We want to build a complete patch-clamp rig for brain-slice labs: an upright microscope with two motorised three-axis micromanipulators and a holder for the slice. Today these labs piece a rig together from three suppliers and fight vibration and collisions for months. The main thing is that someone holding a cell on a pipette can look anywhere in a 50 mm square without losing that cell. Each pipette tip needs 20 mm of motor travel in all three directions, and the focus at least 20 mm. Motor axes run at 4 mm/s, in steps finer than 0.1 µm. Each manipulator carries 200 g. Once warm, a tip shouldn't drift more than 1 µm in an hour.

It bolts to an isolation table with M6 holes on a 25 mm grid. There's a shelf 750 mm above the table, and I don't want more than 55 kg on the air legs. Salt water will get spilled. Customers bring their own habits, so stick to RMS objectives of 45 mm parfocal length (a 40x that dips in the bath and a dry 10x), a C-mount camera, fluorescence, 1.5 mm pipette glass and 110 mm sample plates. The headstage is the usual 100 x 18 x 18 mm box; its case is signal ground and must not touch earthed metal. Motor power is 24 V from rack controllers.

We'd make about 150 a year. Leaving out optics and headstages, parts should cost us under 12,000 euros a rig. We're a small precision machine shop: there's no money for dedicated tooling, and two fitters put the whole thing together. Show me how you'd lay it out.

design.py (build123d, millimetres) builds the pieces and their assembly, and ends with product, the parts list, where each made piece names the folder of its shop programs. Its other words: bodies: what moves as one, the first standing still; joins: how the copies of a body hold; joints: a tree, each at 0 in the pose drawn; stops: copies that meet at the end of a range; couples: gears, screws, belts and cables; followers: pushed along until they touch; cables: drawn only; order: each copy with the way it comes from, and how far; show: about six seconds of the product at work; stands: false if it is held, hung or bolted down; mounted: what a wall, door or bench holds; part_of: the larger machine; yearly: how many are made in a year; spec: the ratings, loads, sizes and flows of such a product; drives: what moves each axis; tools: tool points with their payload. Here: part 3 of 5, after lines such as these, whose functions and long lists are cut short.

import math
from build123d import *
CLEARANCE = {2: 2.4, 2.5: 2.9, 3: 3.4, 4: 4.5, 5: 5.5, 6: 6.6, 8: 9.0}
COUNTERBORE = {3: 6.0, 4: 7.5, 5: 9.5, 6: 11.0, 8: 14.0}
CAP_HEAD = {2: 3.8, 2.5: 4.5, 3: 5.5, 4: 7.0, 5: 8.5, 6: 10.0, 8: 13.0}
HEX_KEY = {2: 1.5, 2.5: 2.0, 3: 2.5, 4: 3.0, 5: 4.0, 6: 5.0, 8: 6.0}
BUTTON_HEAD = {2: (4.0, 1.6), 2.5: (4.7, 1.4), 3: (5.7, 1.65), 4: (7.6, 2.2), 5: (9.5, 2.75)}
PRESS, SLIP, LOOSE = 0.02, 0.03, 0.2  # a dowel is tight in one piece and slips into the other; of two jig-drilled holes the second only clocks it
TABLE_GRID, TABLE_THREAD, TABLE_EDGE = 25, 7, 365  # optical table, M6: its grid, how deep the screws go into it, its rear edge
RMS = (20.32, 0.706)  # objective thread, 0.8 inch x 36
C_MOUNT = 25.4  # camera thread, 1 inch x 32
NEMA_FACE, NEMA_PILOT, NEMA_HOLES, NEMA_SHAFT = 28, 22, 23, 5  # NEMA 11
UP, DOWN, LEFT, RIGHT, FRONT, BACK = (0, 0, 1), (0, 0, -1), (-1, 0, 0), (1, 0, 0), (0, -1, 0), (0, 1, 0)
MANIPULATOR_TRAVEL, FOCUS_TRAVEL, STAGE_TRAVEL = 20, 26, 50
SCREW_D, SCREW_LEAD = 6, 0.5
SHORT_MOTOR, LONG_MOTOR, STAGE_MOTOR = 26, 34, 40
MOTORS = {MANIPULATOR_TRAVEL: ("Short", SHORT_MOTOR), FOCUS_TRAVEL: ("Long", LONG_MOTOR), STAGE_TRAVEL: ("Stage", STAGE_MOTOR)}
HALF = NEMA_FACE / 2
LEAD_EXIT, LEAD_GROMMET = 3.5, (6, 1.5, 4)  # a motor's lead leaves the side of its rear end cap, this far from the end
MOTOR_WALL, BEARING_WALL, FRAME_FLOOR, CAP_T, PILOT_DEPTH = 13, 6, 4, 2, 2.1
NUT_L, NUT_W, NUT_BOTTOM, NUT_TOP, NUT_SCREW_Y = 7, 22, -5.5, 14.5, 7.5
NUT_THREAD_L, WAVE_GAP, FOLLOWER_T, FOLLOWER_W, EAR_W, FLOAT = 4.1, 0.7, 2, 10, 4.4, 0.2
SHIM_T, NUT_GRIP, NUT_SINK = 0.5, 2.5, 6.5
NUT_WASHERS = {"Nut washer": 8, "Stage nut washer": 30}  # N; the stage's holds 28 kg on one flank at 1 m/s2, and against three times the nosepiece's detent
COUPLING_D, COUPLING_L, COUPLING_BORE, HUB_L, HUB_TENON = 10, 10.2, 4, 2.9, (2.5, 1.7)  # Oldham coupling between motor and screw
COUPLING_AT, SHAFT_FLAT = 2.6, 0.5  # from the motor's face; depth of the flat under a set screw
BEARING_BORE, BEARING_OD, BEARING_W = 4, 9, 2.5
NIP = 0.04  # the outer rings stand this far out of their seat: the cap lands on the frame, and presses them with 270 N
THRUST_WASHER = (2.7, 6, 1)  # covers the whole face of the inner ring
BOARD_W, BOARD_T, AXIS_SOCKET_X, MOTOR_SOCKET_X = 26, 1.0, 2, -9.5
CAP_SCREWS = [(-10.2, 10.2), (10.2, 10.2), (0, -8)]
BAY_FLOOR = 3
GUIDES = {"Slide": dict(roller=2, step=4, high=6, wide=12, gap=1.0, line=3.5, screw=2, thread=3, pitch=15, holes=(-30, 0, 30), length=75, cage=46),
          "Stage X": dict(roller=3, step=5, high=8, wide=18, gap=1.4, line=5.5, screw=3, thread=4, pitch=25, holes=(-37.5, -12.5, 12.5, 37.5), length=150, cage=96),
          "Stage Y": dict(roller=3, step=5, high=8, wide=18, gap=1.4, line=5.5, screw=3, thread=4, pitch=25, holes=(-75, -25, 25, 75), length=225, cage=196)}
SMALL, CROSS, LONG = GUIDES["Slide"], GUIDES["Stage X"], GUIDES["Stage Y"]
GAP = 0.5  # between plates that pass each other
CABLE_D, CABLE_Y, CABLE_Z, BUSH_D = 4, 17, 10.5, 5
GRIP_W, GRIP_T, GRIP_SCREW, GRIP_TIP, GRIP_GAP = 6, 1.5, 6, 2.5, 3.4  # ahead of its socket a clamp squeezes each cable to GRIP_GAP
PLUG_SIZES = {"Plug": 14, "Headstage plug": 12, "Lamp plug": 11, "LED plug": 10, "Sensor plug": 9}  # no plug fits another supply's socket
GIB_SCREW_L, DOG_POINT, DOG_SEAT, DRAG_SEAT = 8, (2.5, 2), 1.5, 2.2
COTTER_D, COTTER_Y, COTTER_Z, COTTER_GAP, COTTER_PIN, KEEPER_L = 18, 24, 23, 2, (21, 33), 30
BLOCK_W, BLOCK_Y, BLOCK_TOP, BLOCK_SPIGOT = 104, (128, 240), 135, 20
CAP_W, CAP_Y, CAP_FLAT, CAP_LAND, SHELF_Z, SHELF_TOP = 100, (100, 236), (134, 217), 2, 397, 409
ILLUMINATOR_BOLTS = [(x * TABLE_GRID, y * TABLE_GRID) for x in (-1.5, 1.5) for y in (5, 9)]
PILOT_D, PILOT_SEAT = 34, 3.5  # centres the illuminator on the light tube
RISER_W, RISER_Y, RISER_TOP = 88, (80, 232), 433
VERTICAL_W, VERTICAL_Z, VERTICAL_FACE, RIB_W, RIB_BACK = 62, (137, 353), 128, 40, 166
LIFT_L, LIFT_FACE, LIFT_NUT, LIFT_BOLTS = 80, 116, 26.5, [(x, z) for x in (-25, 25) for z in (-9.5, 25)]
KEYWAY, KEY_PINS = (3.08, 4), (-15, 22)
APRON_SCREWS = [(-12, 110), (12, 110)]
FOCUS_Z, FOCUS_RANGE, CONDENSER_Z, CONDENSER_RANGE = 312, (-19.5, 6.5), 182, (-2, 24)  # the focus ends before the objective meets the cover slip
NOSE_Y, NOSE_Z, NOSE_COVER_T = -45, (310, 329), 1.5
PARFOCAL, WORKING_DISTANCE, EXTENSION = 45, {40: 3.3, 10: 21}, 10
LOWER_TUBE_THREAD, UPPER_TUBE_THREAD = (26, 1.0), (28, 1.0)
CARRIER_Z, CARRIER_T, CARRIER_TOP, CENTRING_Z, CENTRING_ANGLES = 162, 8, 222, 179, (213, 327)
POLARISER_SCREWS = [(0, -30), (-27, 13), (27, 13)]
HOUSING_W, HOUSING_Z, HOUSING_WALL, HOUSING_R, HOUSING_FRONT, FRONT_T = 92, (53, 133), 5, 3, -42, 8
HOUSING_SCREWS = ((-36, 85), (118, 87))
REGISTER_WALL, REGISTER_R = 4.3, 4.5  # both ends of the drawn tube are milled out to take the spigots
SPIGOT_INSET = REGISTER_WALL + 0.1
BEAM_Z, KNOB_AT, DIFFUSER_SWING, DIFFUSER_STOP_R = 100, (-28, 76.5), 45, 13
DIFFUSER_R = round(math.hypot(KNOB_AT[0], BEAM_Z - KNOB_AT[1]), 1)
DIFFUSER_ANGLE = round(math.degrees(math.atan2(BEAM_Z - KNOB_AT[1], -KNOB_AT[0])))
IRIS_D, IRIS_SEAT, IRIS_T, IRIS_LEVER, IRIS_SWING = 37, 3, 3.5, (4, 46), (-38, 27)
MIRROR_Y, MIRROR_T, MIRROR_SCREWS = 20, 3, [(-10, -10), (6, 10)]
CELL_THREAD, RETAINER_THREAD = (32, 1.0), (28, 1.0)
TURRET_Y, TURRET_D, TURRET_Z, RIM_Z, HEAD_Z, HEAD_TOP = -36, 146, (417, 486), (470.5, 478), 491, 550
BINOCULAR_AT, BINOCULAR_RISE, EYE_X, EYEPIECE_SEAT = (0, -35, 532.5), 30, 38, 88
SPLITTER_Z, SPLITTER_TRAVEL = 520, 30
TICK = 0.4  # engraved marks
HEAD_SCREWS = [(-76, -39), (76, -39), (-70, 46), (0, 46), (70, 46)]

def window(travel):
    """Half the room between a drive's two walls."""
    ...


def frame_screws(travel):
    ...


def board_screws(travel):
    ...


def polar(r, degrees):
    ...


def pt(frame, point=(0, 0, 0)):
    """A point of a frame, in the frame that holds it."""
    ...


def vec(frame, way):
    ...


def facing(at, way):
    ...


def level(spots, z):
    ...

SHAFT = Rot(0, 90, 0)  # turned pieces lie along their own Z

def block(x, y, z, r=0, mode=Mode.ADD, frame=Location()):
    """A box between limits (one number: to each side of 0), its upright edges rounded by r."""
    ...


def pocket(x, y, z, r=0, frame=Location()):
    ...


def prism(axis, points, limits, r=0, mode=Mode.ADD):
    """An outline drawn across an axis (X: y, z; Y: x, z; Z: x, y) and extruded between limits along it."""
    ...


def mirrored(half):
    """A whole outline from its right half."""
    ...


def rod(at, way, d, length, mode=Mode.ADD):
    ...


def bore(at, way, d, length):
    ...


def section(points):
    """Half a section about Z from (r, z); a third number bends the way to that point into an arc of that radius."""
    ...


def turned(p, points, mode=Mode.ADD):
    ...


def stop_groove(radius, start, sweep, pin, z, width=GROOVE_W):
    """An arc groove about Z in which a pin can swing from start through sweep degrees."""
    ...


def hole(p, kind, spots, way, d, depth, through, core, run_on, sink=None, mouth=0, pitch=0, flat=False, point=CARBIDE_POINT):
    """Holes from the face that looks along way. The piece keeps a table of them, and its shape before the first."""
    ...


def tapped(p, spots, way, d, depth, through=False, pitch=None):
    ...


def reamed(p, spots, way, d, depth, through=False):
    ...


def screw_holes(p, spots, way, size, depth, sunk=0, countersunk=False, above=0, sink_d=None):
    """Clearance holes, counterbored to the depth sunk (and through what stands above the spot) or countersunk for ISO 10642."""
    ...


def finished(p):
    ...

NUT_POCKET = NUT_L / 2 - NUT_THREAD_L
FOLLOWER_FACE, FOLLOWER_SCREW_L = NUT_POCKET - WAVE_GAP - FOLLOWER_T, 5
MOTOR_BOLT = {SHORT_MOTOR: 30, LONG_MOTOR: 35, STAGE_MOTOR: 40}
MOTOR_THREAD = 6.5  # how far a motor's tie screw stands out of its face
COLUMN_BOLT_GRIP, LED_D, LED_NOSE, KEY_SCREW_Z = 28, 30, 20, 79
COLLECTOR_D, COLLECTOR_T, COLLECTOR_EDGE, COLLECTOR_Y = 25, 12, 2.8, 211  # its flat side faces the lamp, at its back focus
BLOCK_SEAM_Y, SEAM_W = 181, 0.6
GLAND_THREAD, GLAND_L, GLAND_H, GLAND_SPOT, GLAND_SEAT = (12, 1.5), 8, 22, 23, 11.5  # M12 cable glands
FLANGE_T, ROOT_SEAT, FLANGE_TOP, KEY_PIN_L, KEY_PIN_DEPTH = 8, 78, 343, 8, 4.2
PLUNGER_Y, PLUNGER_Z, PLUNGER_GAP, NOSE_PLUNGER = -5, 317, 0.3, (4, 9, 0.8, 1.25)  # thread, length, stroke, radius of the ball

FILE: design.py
def make_objective_extension():
    """Shoulder at z = 0, RMS thread at both ends."""
    r, thread = 11.75, RMS[0] / 2
    with BuildPart() as p:
        turned(p, [(8, 4.5), (thread, 4.5), (thread, 0), (r, 0), (r, -EXTENSION), (thread, -EXTENSION), (thread, 5.5 - EXTENSION), (8, 5.5 - EXTENSION)])
    return p.part


LOWER_TUBE_TOP, UPPER_TUBE_BOTTOM, TUBE_GROOVES = 388, 365, (339, 361)
TUBE_R, TUBE_GAP = 13.2, 1  # the tubes slide in each other without touching


def make_lower_light_tube():
    r, top = LOWER_TUBE_THREAD[0] / 2, LOWER_TUBE_TOP - NOSE_Z[1]
    grooves = [(TUBE_R - deep, z - NOSE_Z[1] + step) for z in TUBE_GROOVES for deep, step in ((0, 0), (0.5, 0), (0.5, 1.5), (0, 1.5))]
    with BuildPart() as p:
        turned(p, [(11, -5.5), (r - 0.7, -5.5), (r, -4.8), (r, -1.8), (r - 0.8, -1.8), (r - 0.8, 0), (18.5, 0), (19, 0.5), (19, 5.5), (18, 6.5), (TUBE_R, 6.5), *grooves,
                   (TUBE_R, top - 0.4), (TUBE_R - 0.4, top), (11, top)])
    return finished(p)


def make_upper_light_tube():
    r, low, inside = UPPER_TUBE_THREAD[0] / 2, UPPER_TUBE_BOTTOM - SHELF_Z, TUBE_R + TUBE_GAP
    with BuildPart() as p:
        turned(p, [(inside, low), (15, low), (15.3, low + 0.3), (15.3, 0), (r - 0.8, 0), (r - 0.8, 1.8), (r, 1.8), (r, 7.3), (r - 0.7, 8), (11.5, 8), (11.5, -1.5), (inside, -1.5)])
    return finished(p)


LUG_R, LUG_W, LUG_TOP, CARRIER_NECK, NECK_W = (30, 42), 12, 185, 32, 40
NECK_SLOPE, PLUNGER_LOCK_Y = ((72, CARRIER_TOP), (CARRIER_NECK, 200)), 38


def make_condenser_carrier():
    half, flange, deck = VERTICAL_W / 2, LIFT_FACE - FLANGE_T, CARRIER_Z + CARRIER_T
    with BuildPart() as p:
        prism("Z", mirrored([(23, -38.5), (36, -25.5), (46, -15.5), (46, 4), (NECK_W / 2, CARRIER_NECK), (NECK_W / 2, flange), (half, flange), (half, LIFT_FACE)]), (CARRIER_Z, deck))
        fillet([e for e in p.edges().filter_by(Axis.Z) if abs(e.center().Y - CARRIER_NECK) < 0.01], 10)
        prism("X", [(CARRIER_NECK, deck), (flange, deck), (flange, CARRIER_TOP), *NECK_SLOPE], NECK_W / 2)
        block(half, (flange, LIFT_FACE), (deck, CARRIER_TOP))
        for angle in CENTRING_ANGLES:
            with BuildSketch(Plane.XY.offset(deck)):
                with Locations(Rot(0, 0, angle) * Pos(sum(LUG_R) / 2, 0)):
                    RectangleRounded(LUG_R[1] - LUG_R[0], LUG_W, 2)
            extrude(amount=LUG_TOP - deck)
        bore((0, 0, CARRIER_Z), UP, 32, CARRIER_T)
        screw_holes(p, level(POLARISER_SCREWS, deck), UP, 3, CARRIER_T)
        tapped(p, level(APRON_SCREWS, CARRIER_TOP), UP, 2.5, 5.8)
        screw_holes(p, [(x, LIFT_FACE, CONDENSER_Z + z) for x, z in LIFT_BOLTS], BACK, 4, FLANGE_T)
        reamed(p, [(0, LIFT_FACE, CONDENSER_Z + z) for z in KEY_PINS], BACK, 3 - PRESS, KEY_PIN_DEPTH)
        tapped(p, [(0, CARRIER_NECK, CENTRING_Z)], FRONT, 6, 13.5)
        tapped(p, [(-NECK_W / 2, PLUNGER_LOCK_Y, CENTRING_Z)], LEFT, 4, NECK_W / 2 - 2, through=True)
        for angle in CENTRING_ANGLES:
            tapped(p, [(*polar(LUG_R[1], angle), CENTRING_Z)], (*polar(1, angle), 0), 4, LUG_R[1] - LUG_R[0], through=True)
    return finished(p)


CONDENSER_NECK, CONE_ANGLE = 19.5, 30  # the dovetail's radius at the centring screws, and its lean
CONDENSER_PLUNGER = (6, 20, 4, 1.35)  # thread, length, reach, radius of the nose


def cone(z):
    """The radius of the condenser's dovetail at the height z above its seat."""
    return CONDENSER_NECK + (CENTRING_Z - CARRIER_Z - CARRIER_T - z) * math.tan(math.radians(CONE_ANGLE))


def make_condenser():
    """Stands on z = 0; the centring screws and the plunger bear on its dovetail, and draw it down onto its seat."""
    with BuildPart() as p:
        turned(p, [(14, 0), (cone(4.7), 0), (cone(4.7), 4.7), (cone(12), 12), (cone(12), 15.5), (27, 15.5), (27, 20), (26.4, 20), (26.4, 20.8), (27, 20.8), (27, 25), (25, 26), (25, 34), (24, 35),
                   (18.4, 35), (18.4, 37), (19, 37), (19, 43), (18.5, 43), (18.5, 43.8), (19, 43.8), (19, 52), (9, 65), (6, 65), (6, 64), (0, 64), (0, 10), (14, 10)])
        block((-31, -24), 4, (21, 35), 1)  # iris lever
        rod((*polar(20, 255), 2.5), (*polar(1, 255), 0), 3.5, 3.5)  # screw head
        for s in (-1, 1):  # the plunger's pin lies between these cheeks, and keeps it from turning
            block((s * 1.5, s * 4), (17, 21.5), (4.7, 12))
        with Locations((0, 0, 32)), PolarLocations(25, 7, 255, 70):  # aperture scale
            Box(2 * TICK, TICK, 3, mode=Mode.SUBTRACT)
    return p.part


POLARISER_SPIGOT, POLARISER_LOCK_Z, POLARISER_GROOVE = 64, 148, 2
POLARISER_KEEPERS = (60, 300)  # with the thumbscrew at 180, three tips in the groove carry the mount level


def make_polariser_holder():
    """Hangs under the carrier: z = 0 is its top. The groove keeps the mount on while it is turned."""
    r, lock = POLARISER_SPIGOT / 2, POLARISER_LOCK_Z - CARRIER_Z
    groove = [(r, lock - 2.05), (r - POLARISER_GROOVE, lock - 2.05), (r - POLARISER_GROOVE, lock + 2.05), (r, lock + 2.05)]
    with BuildPart() as p:
        turned(p, [(17, -18), (r - 0.5, -18), (r, -17.5), *groove, (r, -9), (43.5, -9), (44, -8.5), (44, -2.5), (43.5, -2), (36, -2), (36, 0), (17, 0)])
        tapped(p, level(POLARISER_SCREWS, 0), UP, 3, 7)
    return finished(p)


def make_polariser_mount():
    seat = POLARISER_SPIGOT / 2 + 0.06
    with BuildPart() as p:
        turned(p, [(17, -21), (41.5, -21), (42, -20.5), (42, -10), (41.5, -9.5), (seat + 0.5, -9.5), (seat, -10), (seat, -18), (20.1, -18), (20.1, -20), (17, -20)])
        for angle in (180, *POLARISER_KEEPERS):
            tapped(p, [(*polar(42, angle), POLARISER_LOCK_Z - CARRIER_Z)], (*polar(1, angle), 0), 4, 10.3, through=True)
    return finished(p)


IRIS_Y = BLOCK_Y[0] - BLOCK_SPIGOT + IRIS_SEAT  # the floor of its seat
IRIS_LEVER_Y, IRIS_SLOT_W = IRIS_Y - 1.5 * IRIS_T, 5
IRIS_SLOT_Z = [round(BEAM_Z + (HOUSING_W / 2 * math.sin(a) + math.copysign(IRIS_LEVER[0] / 2, a)) / math.cos(a), 2) for a in map(math.radians, IRIS_SWING)]


FRONT_SPIGOT, FRONT_BEVEL, KNOB_RECESS = 11, 1.5, (22, 1)
REGISTERS = ((HOUSING_FRONT, HOUSING_FRONT + FRONT_SPIGOT + GAP), (BLOCK_Y[0] - BLOCK_SPIGOT - GAP, BLOCK_Y[0]))


def housing_tube():
    low, top = HOUSING_Z
    with BuildPart() as p:
        with BuildSketch(Plane.XZ.offset(-BLOCK_Y[0])):
            with Locations((0, (low + top) / 2)):
                RectangleRounded(HOUSING_W, top - low, HOUSING_R)
                Rectangle(HOUSING_W - 2 * HOUSING_WALL, top - low - 2 * HOUSING_WALL, mode=Mode.SUBTRACT)
        extrude(amount=BLOCK_Y[0] - HOUSING_FRONT)
    return p.part


def make_substage_housing():
    half, (low, top), wall, tube = HOUSING_W / 2, HOUSING_Z, HOUSING_WALL, housing_tube()
    with BuildPart() as p:
        add(tube)
        for register in REGISTERS:
            prism("Y", mirrored([(half - REGISTER_WALL, low + REGISTER_WALL), (half - REGISTER_WALL, top - REGISTER_WALL)]), register, REGISTER_R, Mode.SUBTRACT)
        with BuildSketch(Plane.YZ.offset(half)):  # for the field iris's lever
            with Locations((IRIS_LEVER_Y, sum(IRIS_SLOT_Z) / 2)):
                SlotOverall(IRIS_SLOT_Z[1] - IRIS_SLOT_Z[0], IRIS_SLOT_W, rotation=90)
        extrude(amount=-wall, mode=Mode.SUBTRACT)
        tapped(p, [(0, 0, top)], UP, CELL_THREAD[0], wall, through=True, pitch=CELL_THREAD[1])
        screw_holes(p, level(MIRROR_SCREWS, low), DOWN, 4, wall, countersunk=True)
        for s in (-1, 1):
            screw_holes(p, [(s * half, y, z) for y, z in HOUSING_SCREWS], (s, 0, 0), 3, wall)
    return finished(p)


def make_substage_front():
    half, (low, top), face = HOUSING_W / 2, HOUSING_Z, HOUSING_FRONT - FRONT_T
    inside = half - SPIGOT_INSET
    with BuildPart() as p:
        prism("Y", mirrored([(half + 1, low - 2), (half + 1, top + 0.5)]), (face, HOUSING_FRONT), 5)
        chamfer(p.faces().sort_by(Axis.Y)[0].edges(), FRONT_BEVEL)
        prism("Y", mirrored([(inside, low + SPIGOT_INSET), (inside, top - SPIGOT_INSET)]), (HOUSING_FRONT, HOUSING_FRONT + FRONT_SPIGOT), REGISTER_R + 0.5)
        hole(p, "drill", [(KNOB_AT[0], face, KNOB_AT[1])], FRONT, 7.5, FRONT_T + FRONT_SPIGOT, True, 7.5, 0, sink=(*KNOB_RECESS, 0))  # clear of the shaft, which runs in the mirror block alone
        for s in (-1, 1):
            tapped(p, [(s * inside, *HOUSING_SCREWS[0])], (s, 0, 0), 3, 6.5)
    return finished(p)


MIRROR_SEAT_Z = BEAM_Z - MIRROR_T * math.sqrt(2)
DIFFUSER_STOP = polar(DIFFUSER_STOP_R, DIFFUSER_ANGLE - DIFFUSER_SWING)


def make_mirror_block():
    # Turns the beam upward and carries the diffuser's shaft
    floor = HOUSING_Z[0] + HOUSING_WALL
    with BuildPart() as p:
        prism("X", [(-MIRROR_Y, floor), (MIRROR_Y, floor), (MIRROR_Y, MIRROR_SEAT_Z - 13), (13, MIRROR_SEAT_Z - 13), (-17, MIRROR_SEAT_Z + 17), (-MIRROR_Y, MIRROR_SEAT_Z + 17)], (-36, 16))
        fillet([e for e in p.edges().filter_by(Axis.X) if abs(e.center().Y - 13) < 0.01], 6.5)
        tapped(p, level(MIRROR_SCREWS, floor), DOWN, 4, 8.5)
        reamed(p, [(KNOB_AT[0], MIRROR_Y, KNOB_AT[1])], BACK, 6.05, 2 * MIRROR_Y, through=True)
        reamed(p, [(KNOB_AT[0] + DIFFUSER_STOP[0], MIRROR_Y, KNOB_AT[1] + DIFFUSER_STOP[1])], BACK, 3 - PRESS, 6)
    return finished(p)


DIFFUSER_T, DIFFUSER_D = 6, 25


def make_diffuser_arm():
    # Swung in, along its X, to fill the wide field of a low-power objective; out, the field iris is imaged on the specimen
    with BuildPart() as p:
        with BuildSketch():
            with BuildLine():
                CenterArc((0, 0), 7.5, 0, 360)
                CenterArc((DIFFUSER_R, 0), 14.5, 0, 360)
                CenterArc(polar(DIFFUSER_STOP_R, -DIFFUSER_SWING), 4.5, 0, 360)
            make_hull()
        extrude(amount=DIFFUSER_T)
        bore((DIFFUSER_R, 0, 0), UP, DIFFUSER_D - 3, DIFFUSER_T)
        bore((DIFFUSER_R, 0, DIFFUSER_T - 2.5), UP, DIFFUSER_D + 0.2, 2.5)
        stop_groove(DIFFUSER_STOP_R, -DIFFUSER_SWING, DIFFUSER_SWING, 3, (0, DIFFUSER_T))
        reamed(p, [(0, 0, DIFFUSER_T)], UP, 6.02, DIFFUSER_T, through=True)
        tapped(p, [(-7.5, 0, DIFFUSER_T / 2)], LEFT, 3, 5, through=True)
    return finished(p)


SHAFT_L, KNOB_GAP, BIG_KNOB_L = 85, 0.6, 14


def make_diffuser_shaft():
    with BuildPart() as p:
        turned(p, [(0, 0), (2.6, 0), (3, 0.4), (3, SHAFT_L - 0.4), (2.6, SHAFT_L), (0, SHAFT_L)])
    return finished(p)


def make_diffuser_knob():
    with BuildPart() as p:
        turned(p, [(0, 9.5), (3.025, 9.5), (3.025, 0.3), (3.3, 0), (9, 0), (9.5, 0.5), (9.5, BIG_KNOB_L - 1), (8.5, BIG_KNOB_L), (0, BIG_KNOB_L)])
        tapped(p, [(-9.5, 0, 4.5)], LEFT, 3, 7, through=True)
    return finished(p)


LENS_D, LENS_SEAT, LENS_EDGE, WINDOW_D, WINDOW_T, CELL_TOP, RETAINER_T = 25, -12.5, 3, 44, 1.5, 5, 4
LENS_CLEAR = LENS_D / 2 - 1.5


def make_lens_cell():
    """z = 0 is the housing's top."""
    r, ring = CELL_THREAD[0] / 2, RETAINER_THREAD[0] / 2
    ledge, core = CELL_TOP - WINDOW_T - 0.3, ring - RETAINER_THREAD[1] / 2
    with BuildPart() as p:
        turned(p, [(LENS_CLEAR, LENS_SEAT - 2), (r - 0.7, LENS_SEAT - 2), (r - 0.7, -6.5), (r, -5.8), (r, -1.6), (r - 0.7, -1.6), (r - 0.7, 0), (26.5, 0), (27, 0.5), (27, CELL_TOP - 0.8), (26.2, CELL_TOP), (WINDOW_D / 2 + 0.1, CELL_TOP),
                   (WINDOW_D / 2 + 0.1, ledge), (ring, ledge), (ring, LENS_SEAT + LENS_EDGE - 0.5), (core, LENS_SEAT + LENS_EDGE - 0.5), (core, LENS_SEAT + 1), (LENS_D / 2 + 0.05, LENS_SEAT + 1),
                   (LENS_D / 2 + 0.05, LENS_SEAT), (LENS_CLEAR, LENS_SEAT)])
    return finished(p)


def make_lens_retainer():
    r = RETAINER_THREAD[0] / 2
    with BuildPart() as p:
        turned(p, [(LENS_CLEAR + 0.5, 0), (r, 0), (r, RETAINER_T - 0.4), (r - 0.4, RETAINER_T), (LENS_CLEAR + 0.5, RETAINER_T)])
        pocket(r, 1.1, (RETAINER_T - 1, RETAINER_T))  # for the spanner
    return finished(p)


def make_field_lens():
    with BuildPart() as p:
        turned(p, [(0, 0), (LENS_D / 2 - 0.3, 0), (LENS_D / 2, 0.3), (LENS_D / 2, LENS_EDGE), (LENS_CLEAR + 0.3, LENS_EDGE), (0, LENS_EDGE + 1, -65)])
    return p.part


def make_collector():
    """Gathers the lamp's light onto the field iris; its flat, frosted side is at z = 0."""
    r = COLLECTOR_D / 2
    with BuildPart() as p:
        turned(p, [(0, 0), (r, 0), (r, COLLECTOR_EDGE), (r - 1.2, COLLECTOR_EDGE), (0, COLLECTOR_T, -11.6)])
    return p.part


def make_disc(d, thick):
    """Flat round glass, and disc magnets."""
    edge = min(0.3, thick / 4)
    with BuildPart() as p:
        turned(p, [(0, 0), (d / 2 - edge, 0), (d / 2, edge), (d / 2, thick - edge), (d / 2 - edge, thick), (0, thick)])
    return p.part


def make_mirror():
    with BuildPart() as p:
        block(14, 17, (0, MIRROR_T))
    return p.part


def make_field_iris():
    with BuildPart() as p:
        turned(p, [(12.5, 0), (IRIS_D / 2, 0), (IRIS_D / 2, IRIS_T), (13.5, IRIS_T), (13.5, 2 * IRIS_T + 0.05), (14, 2 * IRIS_T + 0.05), (14, 2 * IRIS_T + 0.5), (12.5, 2 * IRIS_T + 0.5)])
    return p.part


def make_iris_ring():
    with BuildPart() as p:
        turned(p, [(13.53, IRIS_T), (IRIS_D / 2, IRIS_T), (IRIS_D / 2, 2 * IRIS_T), (13.53, 2 * IRIS_T)])
        bore((IRIS_D / 2, 0, 1.5 * IRIS_T), LEFT, 2, 4)
    return p.part


def make_iris_lever():
    r, length = IRIS_LEVER[0] / 2, IRIS_LEVER[1]
    with BuildPart() as p:
        turned(p, [(0, -3), (1, -3), (1, 0), (1.5, 0), (r, 1.5), (r, length - 0.5), (r - 0.5, length), (0, length)])
    return p.part


def make_led():
    """Infrared lamp; its nose points along -Z."""
    fins = [q for z in (8, 14, 20, 26) for q in ((23, z), (17, z), (17, z + 3), (23, z + 3))]
    with BuildPart() as p:
        turned(p, [(0, 4 - LED_NOSE), (12, 4 - LED_NOSE), (12, 0.5 - LED_NOSE), (LED_D / 2 - 0.5, 0.5 - LED_NOSE), (LED_D / 2, 1 - LED_NOSE), (LED_D / 2, 0), (23, 0), *fins, (23, 34), (0, 34)])
    return p.part


# ================================================================ illuminator and head, bought as units
ILLUMINATOR_GRIP, TAIL_W, TAIL_END, LAMP_Z, NECK_D = 8, 92, 232, 456, 72
TURRET_SLOT = 60  # degrees to each side of the front
CUBE_R, CUBE_Z = -TURRET_Y, (428, 466)
HEAD_LOCK_Z, DOVETAIL = HEAD_Z - 2.5, (22, 20, 6)
COVER_SCREW_ANGLES, SLIDER_PLACES = (231, 307), ((100, 459), (112, 450))
COVER_SEAM_Z, CARD_FIELD, CARD_Z, SCALLOP = 481, (76, 11), 446.5, (42, 19)


def round_turret(r, angle):
    x, y = polar(r, angle)
    return x, TURRET_Y + y


def make_illuminator_body():
    r, (low, top) = TURRET_D / 2, TURRET_Z
    with BuildPart() as p:
        with Locations((0, TURRET_Y, 0)):
            seam = [(r, COVER_SEAM_Z), (r - SEAM_W, COVER_SEAM_Z), (r - SEAM_W, COVER_SEAM_Z + SEAM_W), (r, COVER_SEAM_Z + SEAM_W)]
            add(Solid.revolve(section([(0, low), (r - 3, low), (r, low + 3), *seam, (r, top - 3), (r - 3, top), (0, top)]).face(), 360, Axis.Z))
        with BuildPart(mode=Mode.SUBTRACT):  # the front cover's field for the filter cards, and the scallop under it
            with BuildSketch(Plane.XZ.offset(-TURRET_Y)):
                with Locations((0, CARD_Z)):
                    RectangleRounded(*CARD_FIELD, 1)
                with Locations((0, low)):
                    Ellipse(*SCALLOP)
            extrude(amount=r + 1)
            bore((0, TURRET_Y, low - 2 * SCALLOP[1]), UP, TURRET_D - 1.6, top - low + 2 * SCALLOP[1])
        prism("Y", mirrored([(TAIL_W / 2, RISER_TOP), (TAIL_W / 2, top + 3)]), (30, TAIL_END), 3)
        block(51, (TURRET_Y, RISER_Y[0] - 1), (low - 3, top - 2), 4)
        rod((0, 0, top), UP, NECK_D, HEAD_Z - top)
        rod((0, 0, SHELF_TOP + GAP), UP, 44, low - SHELF_TOP)
        rod((0, 0, SHELF_TOP + GAP), DOWN, PILOT_D - 0.05, PILOT_SEAT)
        bore((0, TURRET_Y, low + 4), UP, TURRET_D - 6, top - low - 9)
        rod((0, TURRET_Y, low + 4), UP, 14, top - low - 9)  # the turret's spindle
        prism("Z", [round_turret(radius, 270 + side * turn) for side, radius, turn in ((-1, r - 6, TURRET_SLOT), (-1, r + 5, TURRET_SLOT), (-1, r + 20, 25), (1, r + 20, 25), (1, r + 5, TURRET_SLOT), (1, r - 6, TURRET_SLOT))],
              (RIM_Z[0] - GAP, RIM_Z[1] + GAP), mode=Mode.SUBTRACT)
        bore((0, 0, SHELF_TOP - PILOT_SEAT), UP, 26, 18)
        bore((0, 0, top - 8), UP, 30, 20)
        bore((0, 0, HEAD_Z - DOVETAIL[2]), UP, 2 * DOVETAIL[0] + 0.1, DOVETAIL[2])
        bore((0, 0, HEAD_LOCK_Z), RIGHT, 3, NECK_D)
        bore((0, 20, LAMP_Z), BACK, 30, TAIL_END)
        for y, _ in SLIDER_PLACES:
            pocket((-TAIL_W / 2, 6 - TAIL_W / 2), (y - 1.5, y + 1.5), (440, 474))
        for x, y in ILLUMINATOR_BOLTS:
            bore((x, y, RISER_TOP), UP, CLEARANCE[6], 60)
            bore((x, y, RISER_TOP + ILLUMINATOR_GRIP), UP, COUNTERBORE[6], 60)
        for angle in COVER_SCREW_ANGLES:  # heads of the front cover's screws
            bore((*round_turret(r - 1.5, angle), CARD_Z), (*polar(1, angle), 0), 3.5, 3)
            rod((*round_turret(r - 2, angle), 425), (*polar(1, angle), 0), 6, 3)
        pocket(TICK, (TURRET_Y - r - 1, TURRET_Y - r + TICK), (RIM_Z[0] - 5, RIM_Z[0]))  # index mark
    return p.part


def make_turret_disc():
    """About its own spindle; the ribbed rim shows through the housing's slot."""
    r, ribs = TURRET_D / 2 - 3.5, 72
    with BuildPart() as p:
        with BuildSketch(Plane.XY.offset(RIM_Z[0])):
            Polygon(*(polar(r - drop, (k + part) * 360 / ribs) for k in range(ribs) for part, drop in ((0, 0), (0.55, 0), (0.78, 1.2))), align=None)
            with PolarLocations(r - 1.5, 6, 90):  # a smooth field for each cube
                Rectangle(3.2, 8)
            Circle(7.03, mode=Mode.SUBTRACT)
            with PolarLocations(CUBE_R, 6, 90):
                Circle(13, mode=Mode.SUBTRACT)
        extrude(amount=RIM_Z[1] - RIM_Z[0])
        turned(p, [(7.03, TURRET_Z[0] + 4), (15, TURRET_Z[0] + 4), (15, CUBE_Z[1]), (22, CUBE_Z[1]), (22, RIM_Z[0]), (11, RIM_Z[0]), (11, TURRET_Z[1] - 5.05), (7.03, TURRET_Z[1] - 5.05)])
    return p.part


def make_filter_cube():
    """X points outward from the turret's spindle."""
    with BuildPart() as p:
        prism("Z", [(-17, -10), (-9, -14.5), (16, -14.5), (16, 14.5), (-9, 14.5), (-17, 10)], CUBE_Z)
        block((-9, 16), 14.5, (CUBE_Z[1], RIM_Z[0]))
        bore((0, 0, CUBE_Z[0]), UP, 24, RIM_Z[0] - CUBE_Z[0])
        bore((0, 0, LAMP_Z), RIGHT, 22, 16)
        with Locations(Pos(0, 0, LAMP_Z) * Rot(0, -45, 0)):
            Box(35, 26, 1)  # dichroic mirror: turns the lamp's light down to the objective
    return p.part


def make_lamp_housing():
    with BuildPart() as p:
        turned(p, [(0, 0), (38, 0), (42, 4), (42, 24), (36, 32), (0, 32)])
    return p.part


def make_filter_slider():
    """Sticks out along +Z from the illuminator's side."""
    with BuildPart() as p:
        turned(p, [(0, -6), (1.4, -6), (1.4, 1), (3, 1), (3.5, 1.5), (3.5, 12), (3, 12.5), (0, 12.5)])
    return p.part


def make_shutter_knob():
    with BuildPart() as p:
        prism("Z", [(-1, -14), (2, -14), (3, -8), (6, -6), (6, -2), (3.5, 0), (6, 2), (6, 6), (3, 8), (2, 14), (-1, 14)], 6)
        bore((-TURRET_D / 2, 0, -6), UP, TURRET_D, 12)
    return p.part


def head_face(z):
    """Where the head's sloping front is at the height z."""
    return BINOCULAR_AT[1] + (z - BINOCULAR_AT[2]) * math.tan(math.radians(BINOCULAR_RISE)), z


HEAD_SIDE = [(-48, HEAD_Z + GAP), head_face(500), head_face(HEAD_TOP), (30, HEAD_TOP), (50, 541), (55, 497), (54, HEAD_Z + GAP)]
HEAD_PLAN = [(88, -60), (88, -25), (78, 60)]
HEAD_SEAM_Z, HEAD_SEAM, ROD_FIELD = 498, [(86, -51.6), (86, -13), (78, 54.2)], ((-22, 23), (513, 541))
HEAD_FLOOR = HEAD_Z + 4.5
BINOCULAR = Plane(BINOCULAR_AT, RIGHT, (0, -math.cos(math.radians(BINOCULAR_RISE)), math.sin(math.radians(BINOCULAR_RISE)))).location
ROD_Y, PORT_D, PORT_H, PORT_LOCK_Z = 3, 60, 48, 42


def make_head_shell():
    with BuildPart() as p:
        prism("X", HEAD_SIDE, 90)
        prism("Y", mirrored([(85, HEAD_Z), (87, 500), (82.5, HEAD_TOP + 1)]), 70, mode=Mode.INTERSECT)
        prism("Z", mirrored(HEAD_PLAN), (HEAD_Z, HEAD_TOP), mode=Mode.INTERSECT)
        fillet([e for e in p.edges() if e.center().Z > 501], 2.5)
        skin = p.part.moved(Pos(SEAM_W, 0, 0))
        with BuildPart(mode=Mode.SUBTRACT):  # the sunk field round the push rod
            block((-90, -80), *ROD_FIELD)
            add(skin, mode=Mode.SUBTRACT)
        with BuildSketch(Plane.XY.offset(HEAD_SEAM_Z)):  # seam above the skirt
            Rectangle(200, 140)
            Polygon(*mirrored(HEAD_SEAM), align=None, mode=Mode.SUBTRACT)
        extrude(amount=SEAM_W, mode=Mode.SUBTRACT)
        prism("X", [(-43, HEAD_Z), (-43, 509), (-22, HEAD_TOP - 4), (29, HEAD_TOP - 4), (46, 538), (49.5, HEAD_Z)], 75, mode=Mode.SUBTRACT)
        prism("Z", mirrored([(82, -44), (82, -25), (75.5, 51)]), (HEAD_Z, HEAD_FLOOR), 3, Mode.SUBTRACT)
        for x, y in HEAD_SCREWS:
            rod((x, y, HEAD_FLOOR), UP, 9, 12)
            bore((x, y, HEAD_FLOOR), UP, 3, 8)
        bore((0, 0, HEAD_TOP - 5), UP, 40, 6)
        bore(pt(BINOCULAR, (0, 0, -8)), vec(BINOCULAR, UP), 24, 10)
        bore((-90, ROD_Y, SPLITTER_Z), RIGHT, 4.1, 18)
    return p.part


PRISM_RAIL_Y, PRISM_RAIL_Z, PRISM_RAIL_END, RAIL_CLAMP_SCREWS = (-26, 30), 504, 66, (-14, 18)


def make_head_plate():
    seat, (wide, narrow, deep) = PRISM_RAIL_END - 8, DOVETAIL
    with BuildPart() as p:
        prism("Z", mirrored([(81.8, -43.8), (81.8, -25), (75.3, 50.8)]), (HEAD_Z, HEAD_FLOOR), 3)
        turned(p, [(0, HEAD_Z), (0, HEAD_Z - deep), (wide, HEAD_Z - deep), (narrow, HEAD_Z)])  # ring dovetail
        for s in (-1, 1):
            block((s * seat, s * (PRISM_RAIL_END + 2)), (-32, 36), (HEAD_FLOOR, PRISM_RAIL_Z + 3))
            for y in RAIL_CLAMP_SCREWS:
                bore((s * (seat + 4), y, PRISM_RAIL_Z + 3), DOWN, 3, 7)
        for y in PRISM_RAIL_Y:
            pocket(PRISM_RAIL_END, (y - 3, y + 3), (PRISM_RAIL_Z - 3, PRISM_RAIL_Z + 3))
        bore((0, 0, HEAD_Z - deep), UP, 27, 12)
        bore((0, 0, HEAD_Z - 3), UP, 30.1, 9)
        for x, y in HEAD_SCREWS:
            bore((x, y, HEAD_Z), UP, CLEARANCE[3], 5)
            bore((x, y, HEAD_Z), UP, 6.2, 2)
    return p.part


def make_prism_rail():
    with BuildPart() as p:
        rod((-PRISM_RAIL_END, 0, 0), RIGHT, 6, 2 * PRISM_RAIL_END)
    return p.part


def make_rail_clamp():
    with BuildPart() as p:
        block(3.5, (-30, 34), (0, 1.5), 1)
        for y in RAIL_CLAMP_SCREWS:
            bore((0, y, 0), UP, CLEARANCE[3], 1.5)
    return p.part


def make_prism_carriage():
    """Sends the image to the eyepieces, or lets it pass to the camera; it meets the rails' seat at the end of its pull."""
    with BuildPart() as p:
        block((-28, PRISM_RAIL_END - 8), (-32, 36), (PRISM_RAIL_Z - 6, PRISM_RAIL_Z + 6), 2)
        block((-28, -18), (ROD_Y - 8, ROD_Y + 8), (PRISM_RAIL_Z + 6, SPLITTER_Z + 5), 1)
        bore((-28, ROD_Y, SPLITTER_Z), RIGHT, 3, 8)
        for y in PRISM_RAIL_Y:
            bore((-30, y, PRISM_RAIL_Z), RIGHT, 6.05, 90)
        for x in (0, SPLITTER_TRAVEL):
            bore((x, 0, PRISM_RAIL_Z - 6), UP, 26, 12)
    return p.part


def make_beam_splitter():
    with BuildPart() as p:
        prism("X", [(-16, PRISM_RAIL_Z + 6), (16, PRISM_RAIL_Z + 6), (16, 538), (-8, 538), (-20, 518)], 14.5)
    return p.part


def make_push_rod():
    """Along +Z from the carriage, out through the shell's side."""
    grip = [q for z in (60, 63, 66, 69) for q in ((3.5, z), (3.1, z + 0.5), (3.5, z + 1))]
    with BuildPart() as p:
        turned(p, [(0, -6), (1.5, -6), (1.5, 0), (2, 0), (2, 57.5), (3.5, 57.5), *grip, (3.5, 73), (3, 73.5), (0, 73.5)])
    return p.part


def make_binocular_hinge():
    with BuildPart() as p:
        turned(p, [(9, -4), (12, -4), (12, 0), (30, 0), (30, 6.5), (28.5, 8), (13.5, 8), (13.5, 78), (14.8, 78), (14.8, 82), (13.8, 83), (0, 83), (0, 8), (9, 4)])
        pocket(31, (15, 31), (0, 8))
        bore((0, -24, 7), UP, 4, 1)
        with Locations((0, 0, 83)), PolarLocations(12.3, 6, -45, 90):  # scale of the eye spacing
            Box(2.5, TICK, 2 * TICK, mode=Mode.SUBTRACT)
    return p.part


# the prism housing's outline about its eyepiece, at three places along it: radii every 30 degrees, once round from its lower ridge
ARM_RIDGE = 261
ARM_ROWS = [(8.2, (32, 23, 20.5, 20, 20, 20, 20, 20.5, 21, 22, 23, 25, 32)),
            (34, (25.5, 22.5, 22, 21.5, 21, 21, 21, 21.5, 22, 22.5, 23, 23.5, 25.5)),
            (62, (21, 20.5, 20.5, 20.5, 20.5, 20.5, 20.5, 21, 22, 22.5, 22, 21, 21))]
ARM_SEAM, ARM_SCREW = 53, (27.5, -22, 31.5)  # where the housing's lid begins; the sunk screw under the right arm
EYE_PRISM = ((17, EYE_X + 10), 9, (14, 32))


def arm_outline(radii, inset=0):
    rim = [(EYE_X + x, y) for x, y in (polar(r - inset, ARM_RIDGE + 30 * k) for k, r in enumerate(radii))]
    with BuildSketch(mode=Mode.PRIVATE) as outline:
        with BuildLine():
            Spline(*rim[:7])
            Spline(*rim[6:])
        make_face()
    return outline.sketch


def make_binocular_arm(side):
    with BuildPart() as p:
        for z, radii in ARM_ROWS:
            with BuildSketch(Plane.XY.offset(z)):
                add(arm_outline(radii))
        loft()
        with BuildSketch(Plane.XY.offset(ARM_SEAM)):
            add(arm_outline(ARM_ROWS[-1][1], -5))
            add(arm_outline(ARM_ROWS[-1][1], 0.3), mode=Mode.SUBTRACT)
        extrude(amount=TICK, mode=Mode.SUBTRACT)
        prism("Z", [(0.3, -13.2), (EYE_X - 10, -16), (EYE_X - 10, 16), (0.3, 13.2)], (10, 60), 0.2)
        with Locations((EYE_X, 0, 0)):
            add(Solid.revolve(section([(0, 61), (19.5, 61), (19.5, 68), (18.6, 68.5), (19.3, 69), (19.3, 79), (17.5, 81), (17.5, EYEPIECE_SEAT), (0, EYEPIECE_SEAT)]).face(), 360, Axis.Z))
        bore((0, 0, 0), UP, 27, 90)
        bore((EYE_X, 0, 66), UP, 30.05, 30)  # 30 mm eyepiece sleeve
        bore((EYE_X, 0, EYE_PRISM[2][1]), UP, 24, 40)
        pocket(*EYE_PRISM)
        if side > 0:
            bore(ARM_SCREW, (EYE_X - ARM_SCREW[0], -ARM_SCREW[1], 0), 3, 2.5)
            with Locations((EYE_X, 0, 71.5)), PolarLocations(19.3, 11, 200, 110):  # scale of the dioptre ring
                Box(2 * TICK, TICK, 3, mode=Mode.SUBTRACT)
            with Locations((EYE_X, 0, 76.5)), PolarLocations(19.3, 36):  # its grip
                Box(2 * TICK, 1.2, 4, mode=Mode.SUBTRACT)
        if side < 0:
            mirror(about=Plane.YZ, mode=Mode.REPLACE)
    return p.part


def make_eye_prism():
    # A rhomb that carries the image from the hinge out to the eyepiece
    (inner, outer), half, (low, top) = EYE_PRISM
    with BuildPart() as p:
        prism("Y", [(inner, low), (outer - 14, low), (outer, top), (inner + 14, top)], half)
    return p.part


def make_eyepiece():
    """Shoulder at z = 0; 30 mm barrel, folded rubber cup."""
    with BuildPart() as p:
        turned(p, [(13, -20), (14.6, -20), (15, -19.6), (15, 0), (18.5, 0), (18.5, 7), (17.7, 7.5), (18.5, 8), (18.5, 14), (21, 15), (21, 24), (19.5, 26), (16.5, 26), (16, 25), (13, 24.5), (12, 22), (12, 19), (11, 19), (11, 0), (13, 0)])
    return p.part


def make_eye_lens():
    with BuildPart() as p:
        turned(p, [(0, 19), (12, 19), (12, 21.5), (0, 23, -48)])
    return p.part


def make_photo_port():
    r = PORT_D / 2
    with BuildPart() as p:
        turned(p, [(17, -4), (20, -4), (20, 0), (r, 0), (r, PORT_H - 1), (r - 1, PORT_H), (19.05, PORT_H), (19.05, PORT_H - 10), (17, PORT_H - 10)])
        bore((0, 0, PORT_LOCK_Z), BACK, 4, r)
    return p.part


def make_camera_tube():
    """Shoulder at z = 0; its top is a C-mount."""
    with BuildPart() as p:
        turned(p, [(15, -9.5), (19, -9.5), (19, 0), (21, 0), (21, 27.5), (20, 28.5), (14, 28.5), (14, 41), (15, 41), (15, 45), (14.5, 45.4), (15, 45.8), (15, 49.5),
                   (C_MOUNT / 2, 49.5), (C_MOUNT / 2, 53), (10.5, 53), (10.5, 22), (15, 12)])
        bore((-21, 0, 16), RIGHT, 4, 1.5)  # the sunk screw that locks its focus
    return p.part


# ================================================================ standard parts
def socket(d, z, depth):
    with BuildSketch(Plane.XY.offset(z)) as key:
        RegularPolygon(d / 2, 6, major_radius=False)
    extrude(key.sketch, amount=-depth, mode=Mode.SUBTRACT)


def make_screw(kind, d, length):
    r, tip = d / 2, 0.12 * d
    shank = [(0, -length), (r - tip, -length), (r, tip - length)]
    with BuildPart() as p:
        if kind == "Cap":
            head = CAP_HEAD[d] / 2
            turned(p, shank + [(r, 0), (head, 0), (head, 0.9 * d), (head - 0.1 * d, d), (0, d)])
            socket(HEX_KEY[d], d, 0.55 * d)
        elif kind == "Countersunk":
            turned(p, shank + [(r, -0.62 * d), (1.12 * d, 0), (0, 0)])
            socket(0.62 * d, 0, 0.44 * d)
        elif kind == "Set":
            turned(p, shank + [(r, 0), (0, 0)])
            socket(0.5 * d, 0, min(0.5 * d, 0.4 * length))
        else:
            head, high = BUTTON_HEAD[d]
            turned(p, shank + [(r, 0), (head / 2, 0), (head / 2, 0.15 * high), (0.25 * head, high, -0.6 * head), (0, high)])
            socket(0.6 * d, high, 0.6 * high)
    return p.part

def make_gib_screw():
    point, neck = DOG_POINT[0] / 2, DOG_POINT[1] - GIB_SCREW_L
    with BuildPart() as p:
        turned(p, [(0, -GIB_SCREW_L), (point, -GIB_SCREW_L), (point, neck), (2, neck + 0.5), (2, 0), (0, 0)])
        socket(2, 0, 2)
    return p.part


def make_gland():
    """Bears on z = 0; its cap closes the seal on the cable."""
    r, thread = CABLE_D / 2, GLAND_THREAD[0] / 2
    with BuildPart() as p:
        turned(p, [(r, -GLAND_L), (thread, -GLAND_L), (thread, 5.5), (8.4, 5.5), (8.4, 16), (thread, GLAND_H), (r, GLAND_H)])
        with BuildSketch():
            RegularPolygon(7.5, 6, major_radius=False)
            Circle(r, mode=Mode.SUBTRACT)
        extrude(amount=3.5)
    return p.part


def make_dowel(d, length):
    r, edge = d / 2, 0.1 * d
    with BuildPart() as p:
        turned(p, [(0, 0), (r - edge, 0), (r, edge), (r, length - edge), (r - edge, length), (0, length)])
    return p.part


def make_keeper_pin():
    with BuildPart() as p:
        turned(p, [(0.9, 0), (1.3, 0), (1.5, 0.6), (1.5, KEEPER_L - 0.6), (1.3, KEEPER_L), (0.9, KEEPER_L)])
    return p.part


def make_washer(inside, outside, thick):
    with BuildPart() as p:
        turned(p, [(inside / 2, 0), (outside / 2, 0), (outside / 2, thick), (inside / 2, thick)])
    return p.part


THUMB_TIP = 0.6  # radius of a knurled screw's flat point


def make_thumbscrew(length, head_d, head_h, d=4, tip=THUMB_TIP):
    """Knurled head on z = 0; a high head has two bands."""
    r, teeth = head_d / 2, 16
    with BuildPart() as p:
        with BuildSketch():
            Polygon(*(polar(r - 0.05 - 0.45 * (k % 2), k * 180 / teeth) for k in range(2 * teeth)), align=None)
        extrude(amount=head_h)
        waist = [(r, head_h / 2 - 1), (r - 1.2, head_h / 2 - 0.5), (r - 1.2, head_h / 2 + 0.5), (r, head_h / 2 + 1)] if head_h > 6 else []
        turned(p, [(0, 0), (r, 0), *waist, (r, head_h - 1), (r - 1, head_h), (0, head_h)], Mode.INTERSECT)
        turned(p, [(0, -length), (d / 2 - 2 + tip, -length), (d / 2, 1.2 - length), (d / 2, 0), (0, 0)])
    return p.part


def plunger_body(p, d, length, front):
    """Threaded and slotted, its front at z = 0; front: its section from there to the axis."""
    turned(p, [(0, -length), (d / 2, -length), (d / 2, -0.5), (d / 2 - 0.5, 0), *front])
    pocket(d / 2, 0.3, (-length, 0.8 - length))


def make_plunger(d, length, reach, nose):
    """Spring plunger, partly pressed in: its round nose stands out by reach."""
    root = [(nose, 0), (nose, reach - nose)] if reach > nose else [(math.sqrt(reach * (2 * nose - reach)), 0)]
    with BuildPart() as p:
        plunger_body(p, d, length, [*root, (0, reach, -nose)])
    return p.part


def make_detent_body():
    """A ball plunger without its ball: the lip keeps the ball in, and the floor ends its stroke."""
    d, length, stroke, ball = NOSE_PLUNGER
    with BuildPart() as p:
        plunger_body(p, d, length, [(math.sqrt(stroke * (2 * ball - stroke)), 0), (ball + 0.02, stroke - ball), (ball + 0.02, -2 * ball), (0, -2 * ball)])
    return p.part


def make_detent_ball():
    with BuildPart() as p:
        Sphere(NOSE_PLUNGER[3])
    return p.part


def make_plug(d):
    # Round keyed plug; the cable enters at z = 0
    r = d / 2
    with BuildPart() as p:
        turned(p, [(0, 0), (3.5, 0), (r - 0.5, 13), (r - 0.5, 26), (r, 26), (r, 34), (r - 1, 34), (r - 1, 42), (r - 2, 42), (r - 2, 35), (0, 35)])
        block((r - 2.8, r - 1.8), 0.8, (35, 42))
    return p.part


# ================================================================ where each copy lies, and in which order it goes in
PLACES, BODIES, ORDER, STANDARD = {}, {"table": []}, [], {}
JOINS, JOINTS, STOPS, COUPLES, FOLLOWERS, DRIVES, TOOLS, CABLES, PLUGS, MOUNTED = ([] for _ in range(10))
NORMS = {"Cap": "ISO4762", "Countersunk": "ISO10642", "Button": "ISO7380", "Set": "ISO4026", "Pan": "ISO7045"}
RIG, TABLE = Location(), Pos(0, 0, TABLE_THREAD)  # the table isn't drawn, so the rig stands above the floor by the length of its screws' threads


def copy(piece, body, place):
    PLACES.setdefault(piece, []).append(TABLE * place)
    name = f"{piece}-{len(PLACES[piece])}"
    BODIES.setdefault(body, []).append(name)
    return name


class Bench:
    """A run of assembly steps. Ways are given in a frame, and point to where the piece comes from."""

    def __init__(self, name=None):
        self.name, self.steps = name, []

    def put(self, names, frame, way, travel):
        self.steps.append({"put": names, "from": vec(frame, way), "travel": travel} if self.steps or not self.name else {"put": names})
        return names

    def fit(self, piece, body, frame, place=RIG, way=UP, travel=60):
        return self.put([copy(piece, body, frame * place)], frame, way, travel)[0]

    def take(self, other, frame, way, travel):
        ORDER.append({"group": other.name, "steps": other.steps})
        self.put(["@" + other.name], frame, way, travel)

    def screws(self, kind, d, length, body, frame, spots, way, travel=None):
        piece = f"{kind} screw M{d:g}x{length:g}"
        STANDARD[piece] = {"bought": f"{NORMS[kind]} M{d:g}x{length:g}", "finish": "stainless steel"}
        return self.put([copy(piece, body, frame * facing(s, way)) for s in spots], frame, way, travel or length + 20)

    def dowels(self, d, length, depth, into, body, frame, spots, way):
        piece = f"Dowel {d}x{length}"
        STANDARD[piece] = {"bought": f"ISO2338 {d}x{length}", "finish": "stainless steel"}
        names = self.put([copy(piece, body, frame * facing(s, way) * Pos(0, 0, -depth)) for s in spots], frame, way, depth + 15)
        JOINS.extend([n, into, "press"] for n in names)
        return names


def joint(name, kind, on, moves, frame, at, axis, limits=None, **more):
    JOINTS.append({"name": name, "type": kind, "on": on, "moves": moves, "at": pt(TABLE * frame, at), "axis": vec(frame, axis), **({"range": list(limits)} if limits else {}), **more})


def stops(name, limits, first, second):
    STOPS.extend({"joint": name, "at": at, "between": [first, second]} for at in limits)


def cable(d, finish, *runs, plug=None, kind="Plug"):
    """Each run: a body, a frame, and points in that frame. plug: the x at which it leaves the table for its controller."""
    if plug is not None:
        end = (plug, TABLE_EDGE + 15, PLUG_SIZES[kind] / 2 - TABLE_THREAD)
        runs += (("table", RIG, (plug, TABLE_EDGE - 15, d / 2 + 0.3), (plug, TABLE_EDGE, d / 2), end),)
        PLUGS.append(copy(kind, "table", facing(end, BACK)))
    CABLES.append({"d": d, "finish": finish, "through": [[body, pt(TABLE * frame, point)] for body, frame, *points in runs for point in points]})


PLUG_PITCH = 15
HOLDING_TORQUE = {SHORT_MOTOR: 0.05, LONG_MOTOR: 0.08, STAGE_MOTOR: 0.12}  # N m
SCREW_EFFICIENCY, NUT_DRAG, TOP_SPEED = 0.14, 0.001, 4  # each newton of the wave washer costs this torque, in N m


def drive(axis, frame, travel, fixed, moving, limits, side=1, **more):
    """One motor axis: builds its drive aside, and lists its joints. side: the Y toward which its sockets and its motor's lead face. Gives the bench, and the nut's place."""
    w, (size, length), spindle = window(travel), MOTORS[travel], axis + " screw"
    front, rear, handed = w + BEARING_WALL, -w - MOTOR_WALL, Rot(0, 0, 0 if side > 0 else 180)
    washer = "Stage nut washer" if travel == STAGE_TRAVEL else "Nut washer"
    at_nut = frame * Pos(-sum(limits) / 2, 0, 0)
    upright = at_nut * Rot(0, 0, 180 if vec(frame, RIGHT)[2] > 0.5 else 0)  # the follower goes on top, so that weight and washer push the same way
    small = Bench(axis + " nut")
    nut = small.fit("Drive nut", moving, upright)
    small.fit(washer, moving, upright, Pos(NUT_POCKET - WAVE_GAP, 0, 0) * SHAFT, LEFT, 10)
    follower = small.fit("Nut follower", moving, upright, Pos(FOLLOWER_FACE, 0, 0) * SHAFT, LEFT, 10)
    keepers = small.screws("Pan", 2, FOLLOWER_SCREW_L, moving, upright, [(FOLLOWER_FACE + FOLLOWER_SCREW_L, s * NUT_SCREW_Y, 0) for s in (-1, 1)], RIGHT)
    JOINS.extend([keeper, follower, "glue"] for keeper in keepers)  # thread locker: they are left short of their seats
    JOINS.append([small.fit("Magnet 3x2", moving, at_nut, Pos(0, -side * NUT_SCREW_Y, NUT_BOTTOM), DOWN, 10), nut, "glue"])
    b = Bench(axis + " drive")
    housing = b.fit(f"Drive frame {travel}", fixed, frame)
    b.fit(f"Limit board {travel}", fixed, frame, Pos(0, 0, FRAME_FLOOR - HALF) * handed, UP, 30)
    b.screws("Pan", 2, 4, fixed, frame, level(board_screws(travel), FRAME_FLOOR - HALF + BOARD_T), UP, 30)
    for k in (2, 1):  # a duplex pair: its inner rings are ground short, and clamping them together preloads the balls
        seat = frame * Pos(front + NIP - k * BEARING_W, 0, 0) * SHAFT
        b.put([copy("Bearing outer ring", fixed, seat), copy("Bearing inner ring", spindle, seat)], frame, RIGHT, 15)
    b.fit("Bearing cap", fixed, frame, Plane((front, 0, 0), BACK, RIGHT).location, RIGHT, 10)
    b.screws("Button", 3, 6, fixed, frame, [(front + CAP_T, y, z) for y, z in CAP_SCREWS], RIGHT)
    b.take(small, frame, UP, 30)
    shaft, at_hub, set_top = Bench(axis + " shaft"), frame * Pos(rear + COUPLING_AT, 0, 0) * SHAFT, COUPLING_BORE / 2 - SHAFT_FLAT + 3
    far_hub = at_hub * Plane((0, 0, COUPLING_L), FRONT, DOWN).location
    screw = shaft.fit(f"Lead screw {travel}", spindle, frame, SHAFT * Rot(0, 0, -90))
    shaft.put([copy("Coupling hub", spindle, far_hub), copy("Coupling disc", spindle, at_hub * Pos(0, 0, HUB_L)), copy("Coupling hub", spindle, at_hub)], frame, LEFT, 10)
    shaft.screws("Set", 2, 3, spindle, far_hub, [(-set_top, 0, HUB_L / 2)], LEFT)
    b.take(shaft, frame, LEFT, front - rear + 5)
    b.fit("Thrust washer", spindle, frame, Pos(front + NIP, 0, 0) * SHAFT, RIGHT, 10)
    b.screws("Button", 2.5, 6, spindle, frame, [(front + NIP + THRUST_WASHER[2], 0, 0)], RIGHT)  # this, the cap's screws and the set screws take thread locker
    face = frame * Pos(rear, 0, 0) * SHAFT
    motor = b.put([copy(size + " motor case", fixed, face * handed), copy(size + " motor rotor", spindle, face)], frame, LEFT, 15)
    b.screws("Cap", 2.5, MOTOR_BOLT[length], fixed, frame, [(rear + MOTOR_THREAD - MOTOR_BOLT[length], y * NEMA_HOLES / 2, z * NEMA_HOLES / 2) for y in (-1, 1) for z in (-1, 1)], LEFT)
    b.screws("Set", 2, 3, spindle, at_hub, [(-set_top, 0, HUB_L / 2)], LEFT)
    b.fit("Nut shim", moving, at_nut, Pos(0, 0, NUT_TOP - SHIM_T), UP, 10)
    plug, out, grommet = side * MOTOR_SOCKET_X, rear - length + LEAD_EXIT, HALF + LEAD_GROMMET[1]
    lead = [(plug, BOARD_W / 2 - 1, -7.5), (plug - 2, HALF + 1, -6), (plug - 8, grommet + 1, -3.5), (rear - 4, grommet + 1, -3.5), (out + 7, grommet + 1.5, -1.5), (out, grommet, 0)]
    cable(1.2, "red rubber", (fixed, frame, *((x, side * y, z) for x, y, z in lead)))
    joint(axis, "slide", fixed, moving, frame, (0, 0, 0), RIGHT, limits, **more)
    joint(spindle, "hinge", fixed, spindle, frame, (0, 0, 0), RIGHT)
    stops(axis, limits, nut, housing)
    COUPLES.extend({"follows": spindle, "drive": axis, "ratio": -360 / SCREW_LEAD, "between": [screw, half]} for half in (nut, follower))
    rated, peak = (round(2 * math.pi * (share * HOLDING_TORQUE[length] - NUT_DRAG * NUT_WASHERS[washer]) * SCREW_EFFICIENCY / (SCREW_LEAD / 1000)) for share in (0.6, 1))
    DRIVES.append({"joint": axis, "by": motor, "rated": rated, "peak": peak, "speed": TOP_SPEED})
    return b, at_nut


def drive_screws(b, frame, travel, body):
    b.screws("Countersunk", 3, 8, body, frame, level(frame_screws(travel), -HALF - BAY_FLOOR), DOWN)


def cable_clamp(b, grip, body):
    b.fit("Cable clamp", body, grip, Pos(0, 0, GRIP_GAP), UP, 25)
    b.screws("Button", 2.5, 6, body, grip, [(0, GRIP_SCREW, GRIP_GAP + GRIP_T)], UP)


def nut_screws(b, at_nut, body):
    b.screws("Button", 3, 8, body, at_nut, [(0, s * NUT_SCREW_Y, NUT_TOP + NUT_GRIP) for s in (-1, 1)], UP)


def guides(b, kind, frame, apart, fixed, moving, shift=0, fixed_outside=True):
    """Two crossed-roller guides along a frame's X; gives the places of the moving rails' threads.

    The screws of the rail that is set stay snug until the preload is on, and are then tightened through the carriage's key holes at mid-travel."""
    g, out = GUIDES[kind], 1 if fixed_outside else -1
    for s in (-1, 1):
        pair, turn = frame * Pos(0, s * apart, 0), Rot(0, 0, 0 if s * out > 0 else 180)
        # a cage travels half as far as its slide, and is listed with the fixed rail
        b.put([copy(kind + " fixed rail", fixed, pair * turn), copy(kind + " roller cage", fixed, pair * turn), copy(kind + " moving rail", moving, pair * Pos(shift, 0, 0) * turn)], frame, UP, 40)
    b.screws("Cap", g["screw"], 8 if g is SMALL else 10, fixed, frame, [(x, s * (apart + out * g["line"]), g["high"] / 2 - g["screw"] - 0.1) for s in (-1, 1) for x in g["holes"]], UP, 40)
    return [(x + shift, s * (apart - out * g["line"])) for s in (-1, 1) for x in g["holes"]]
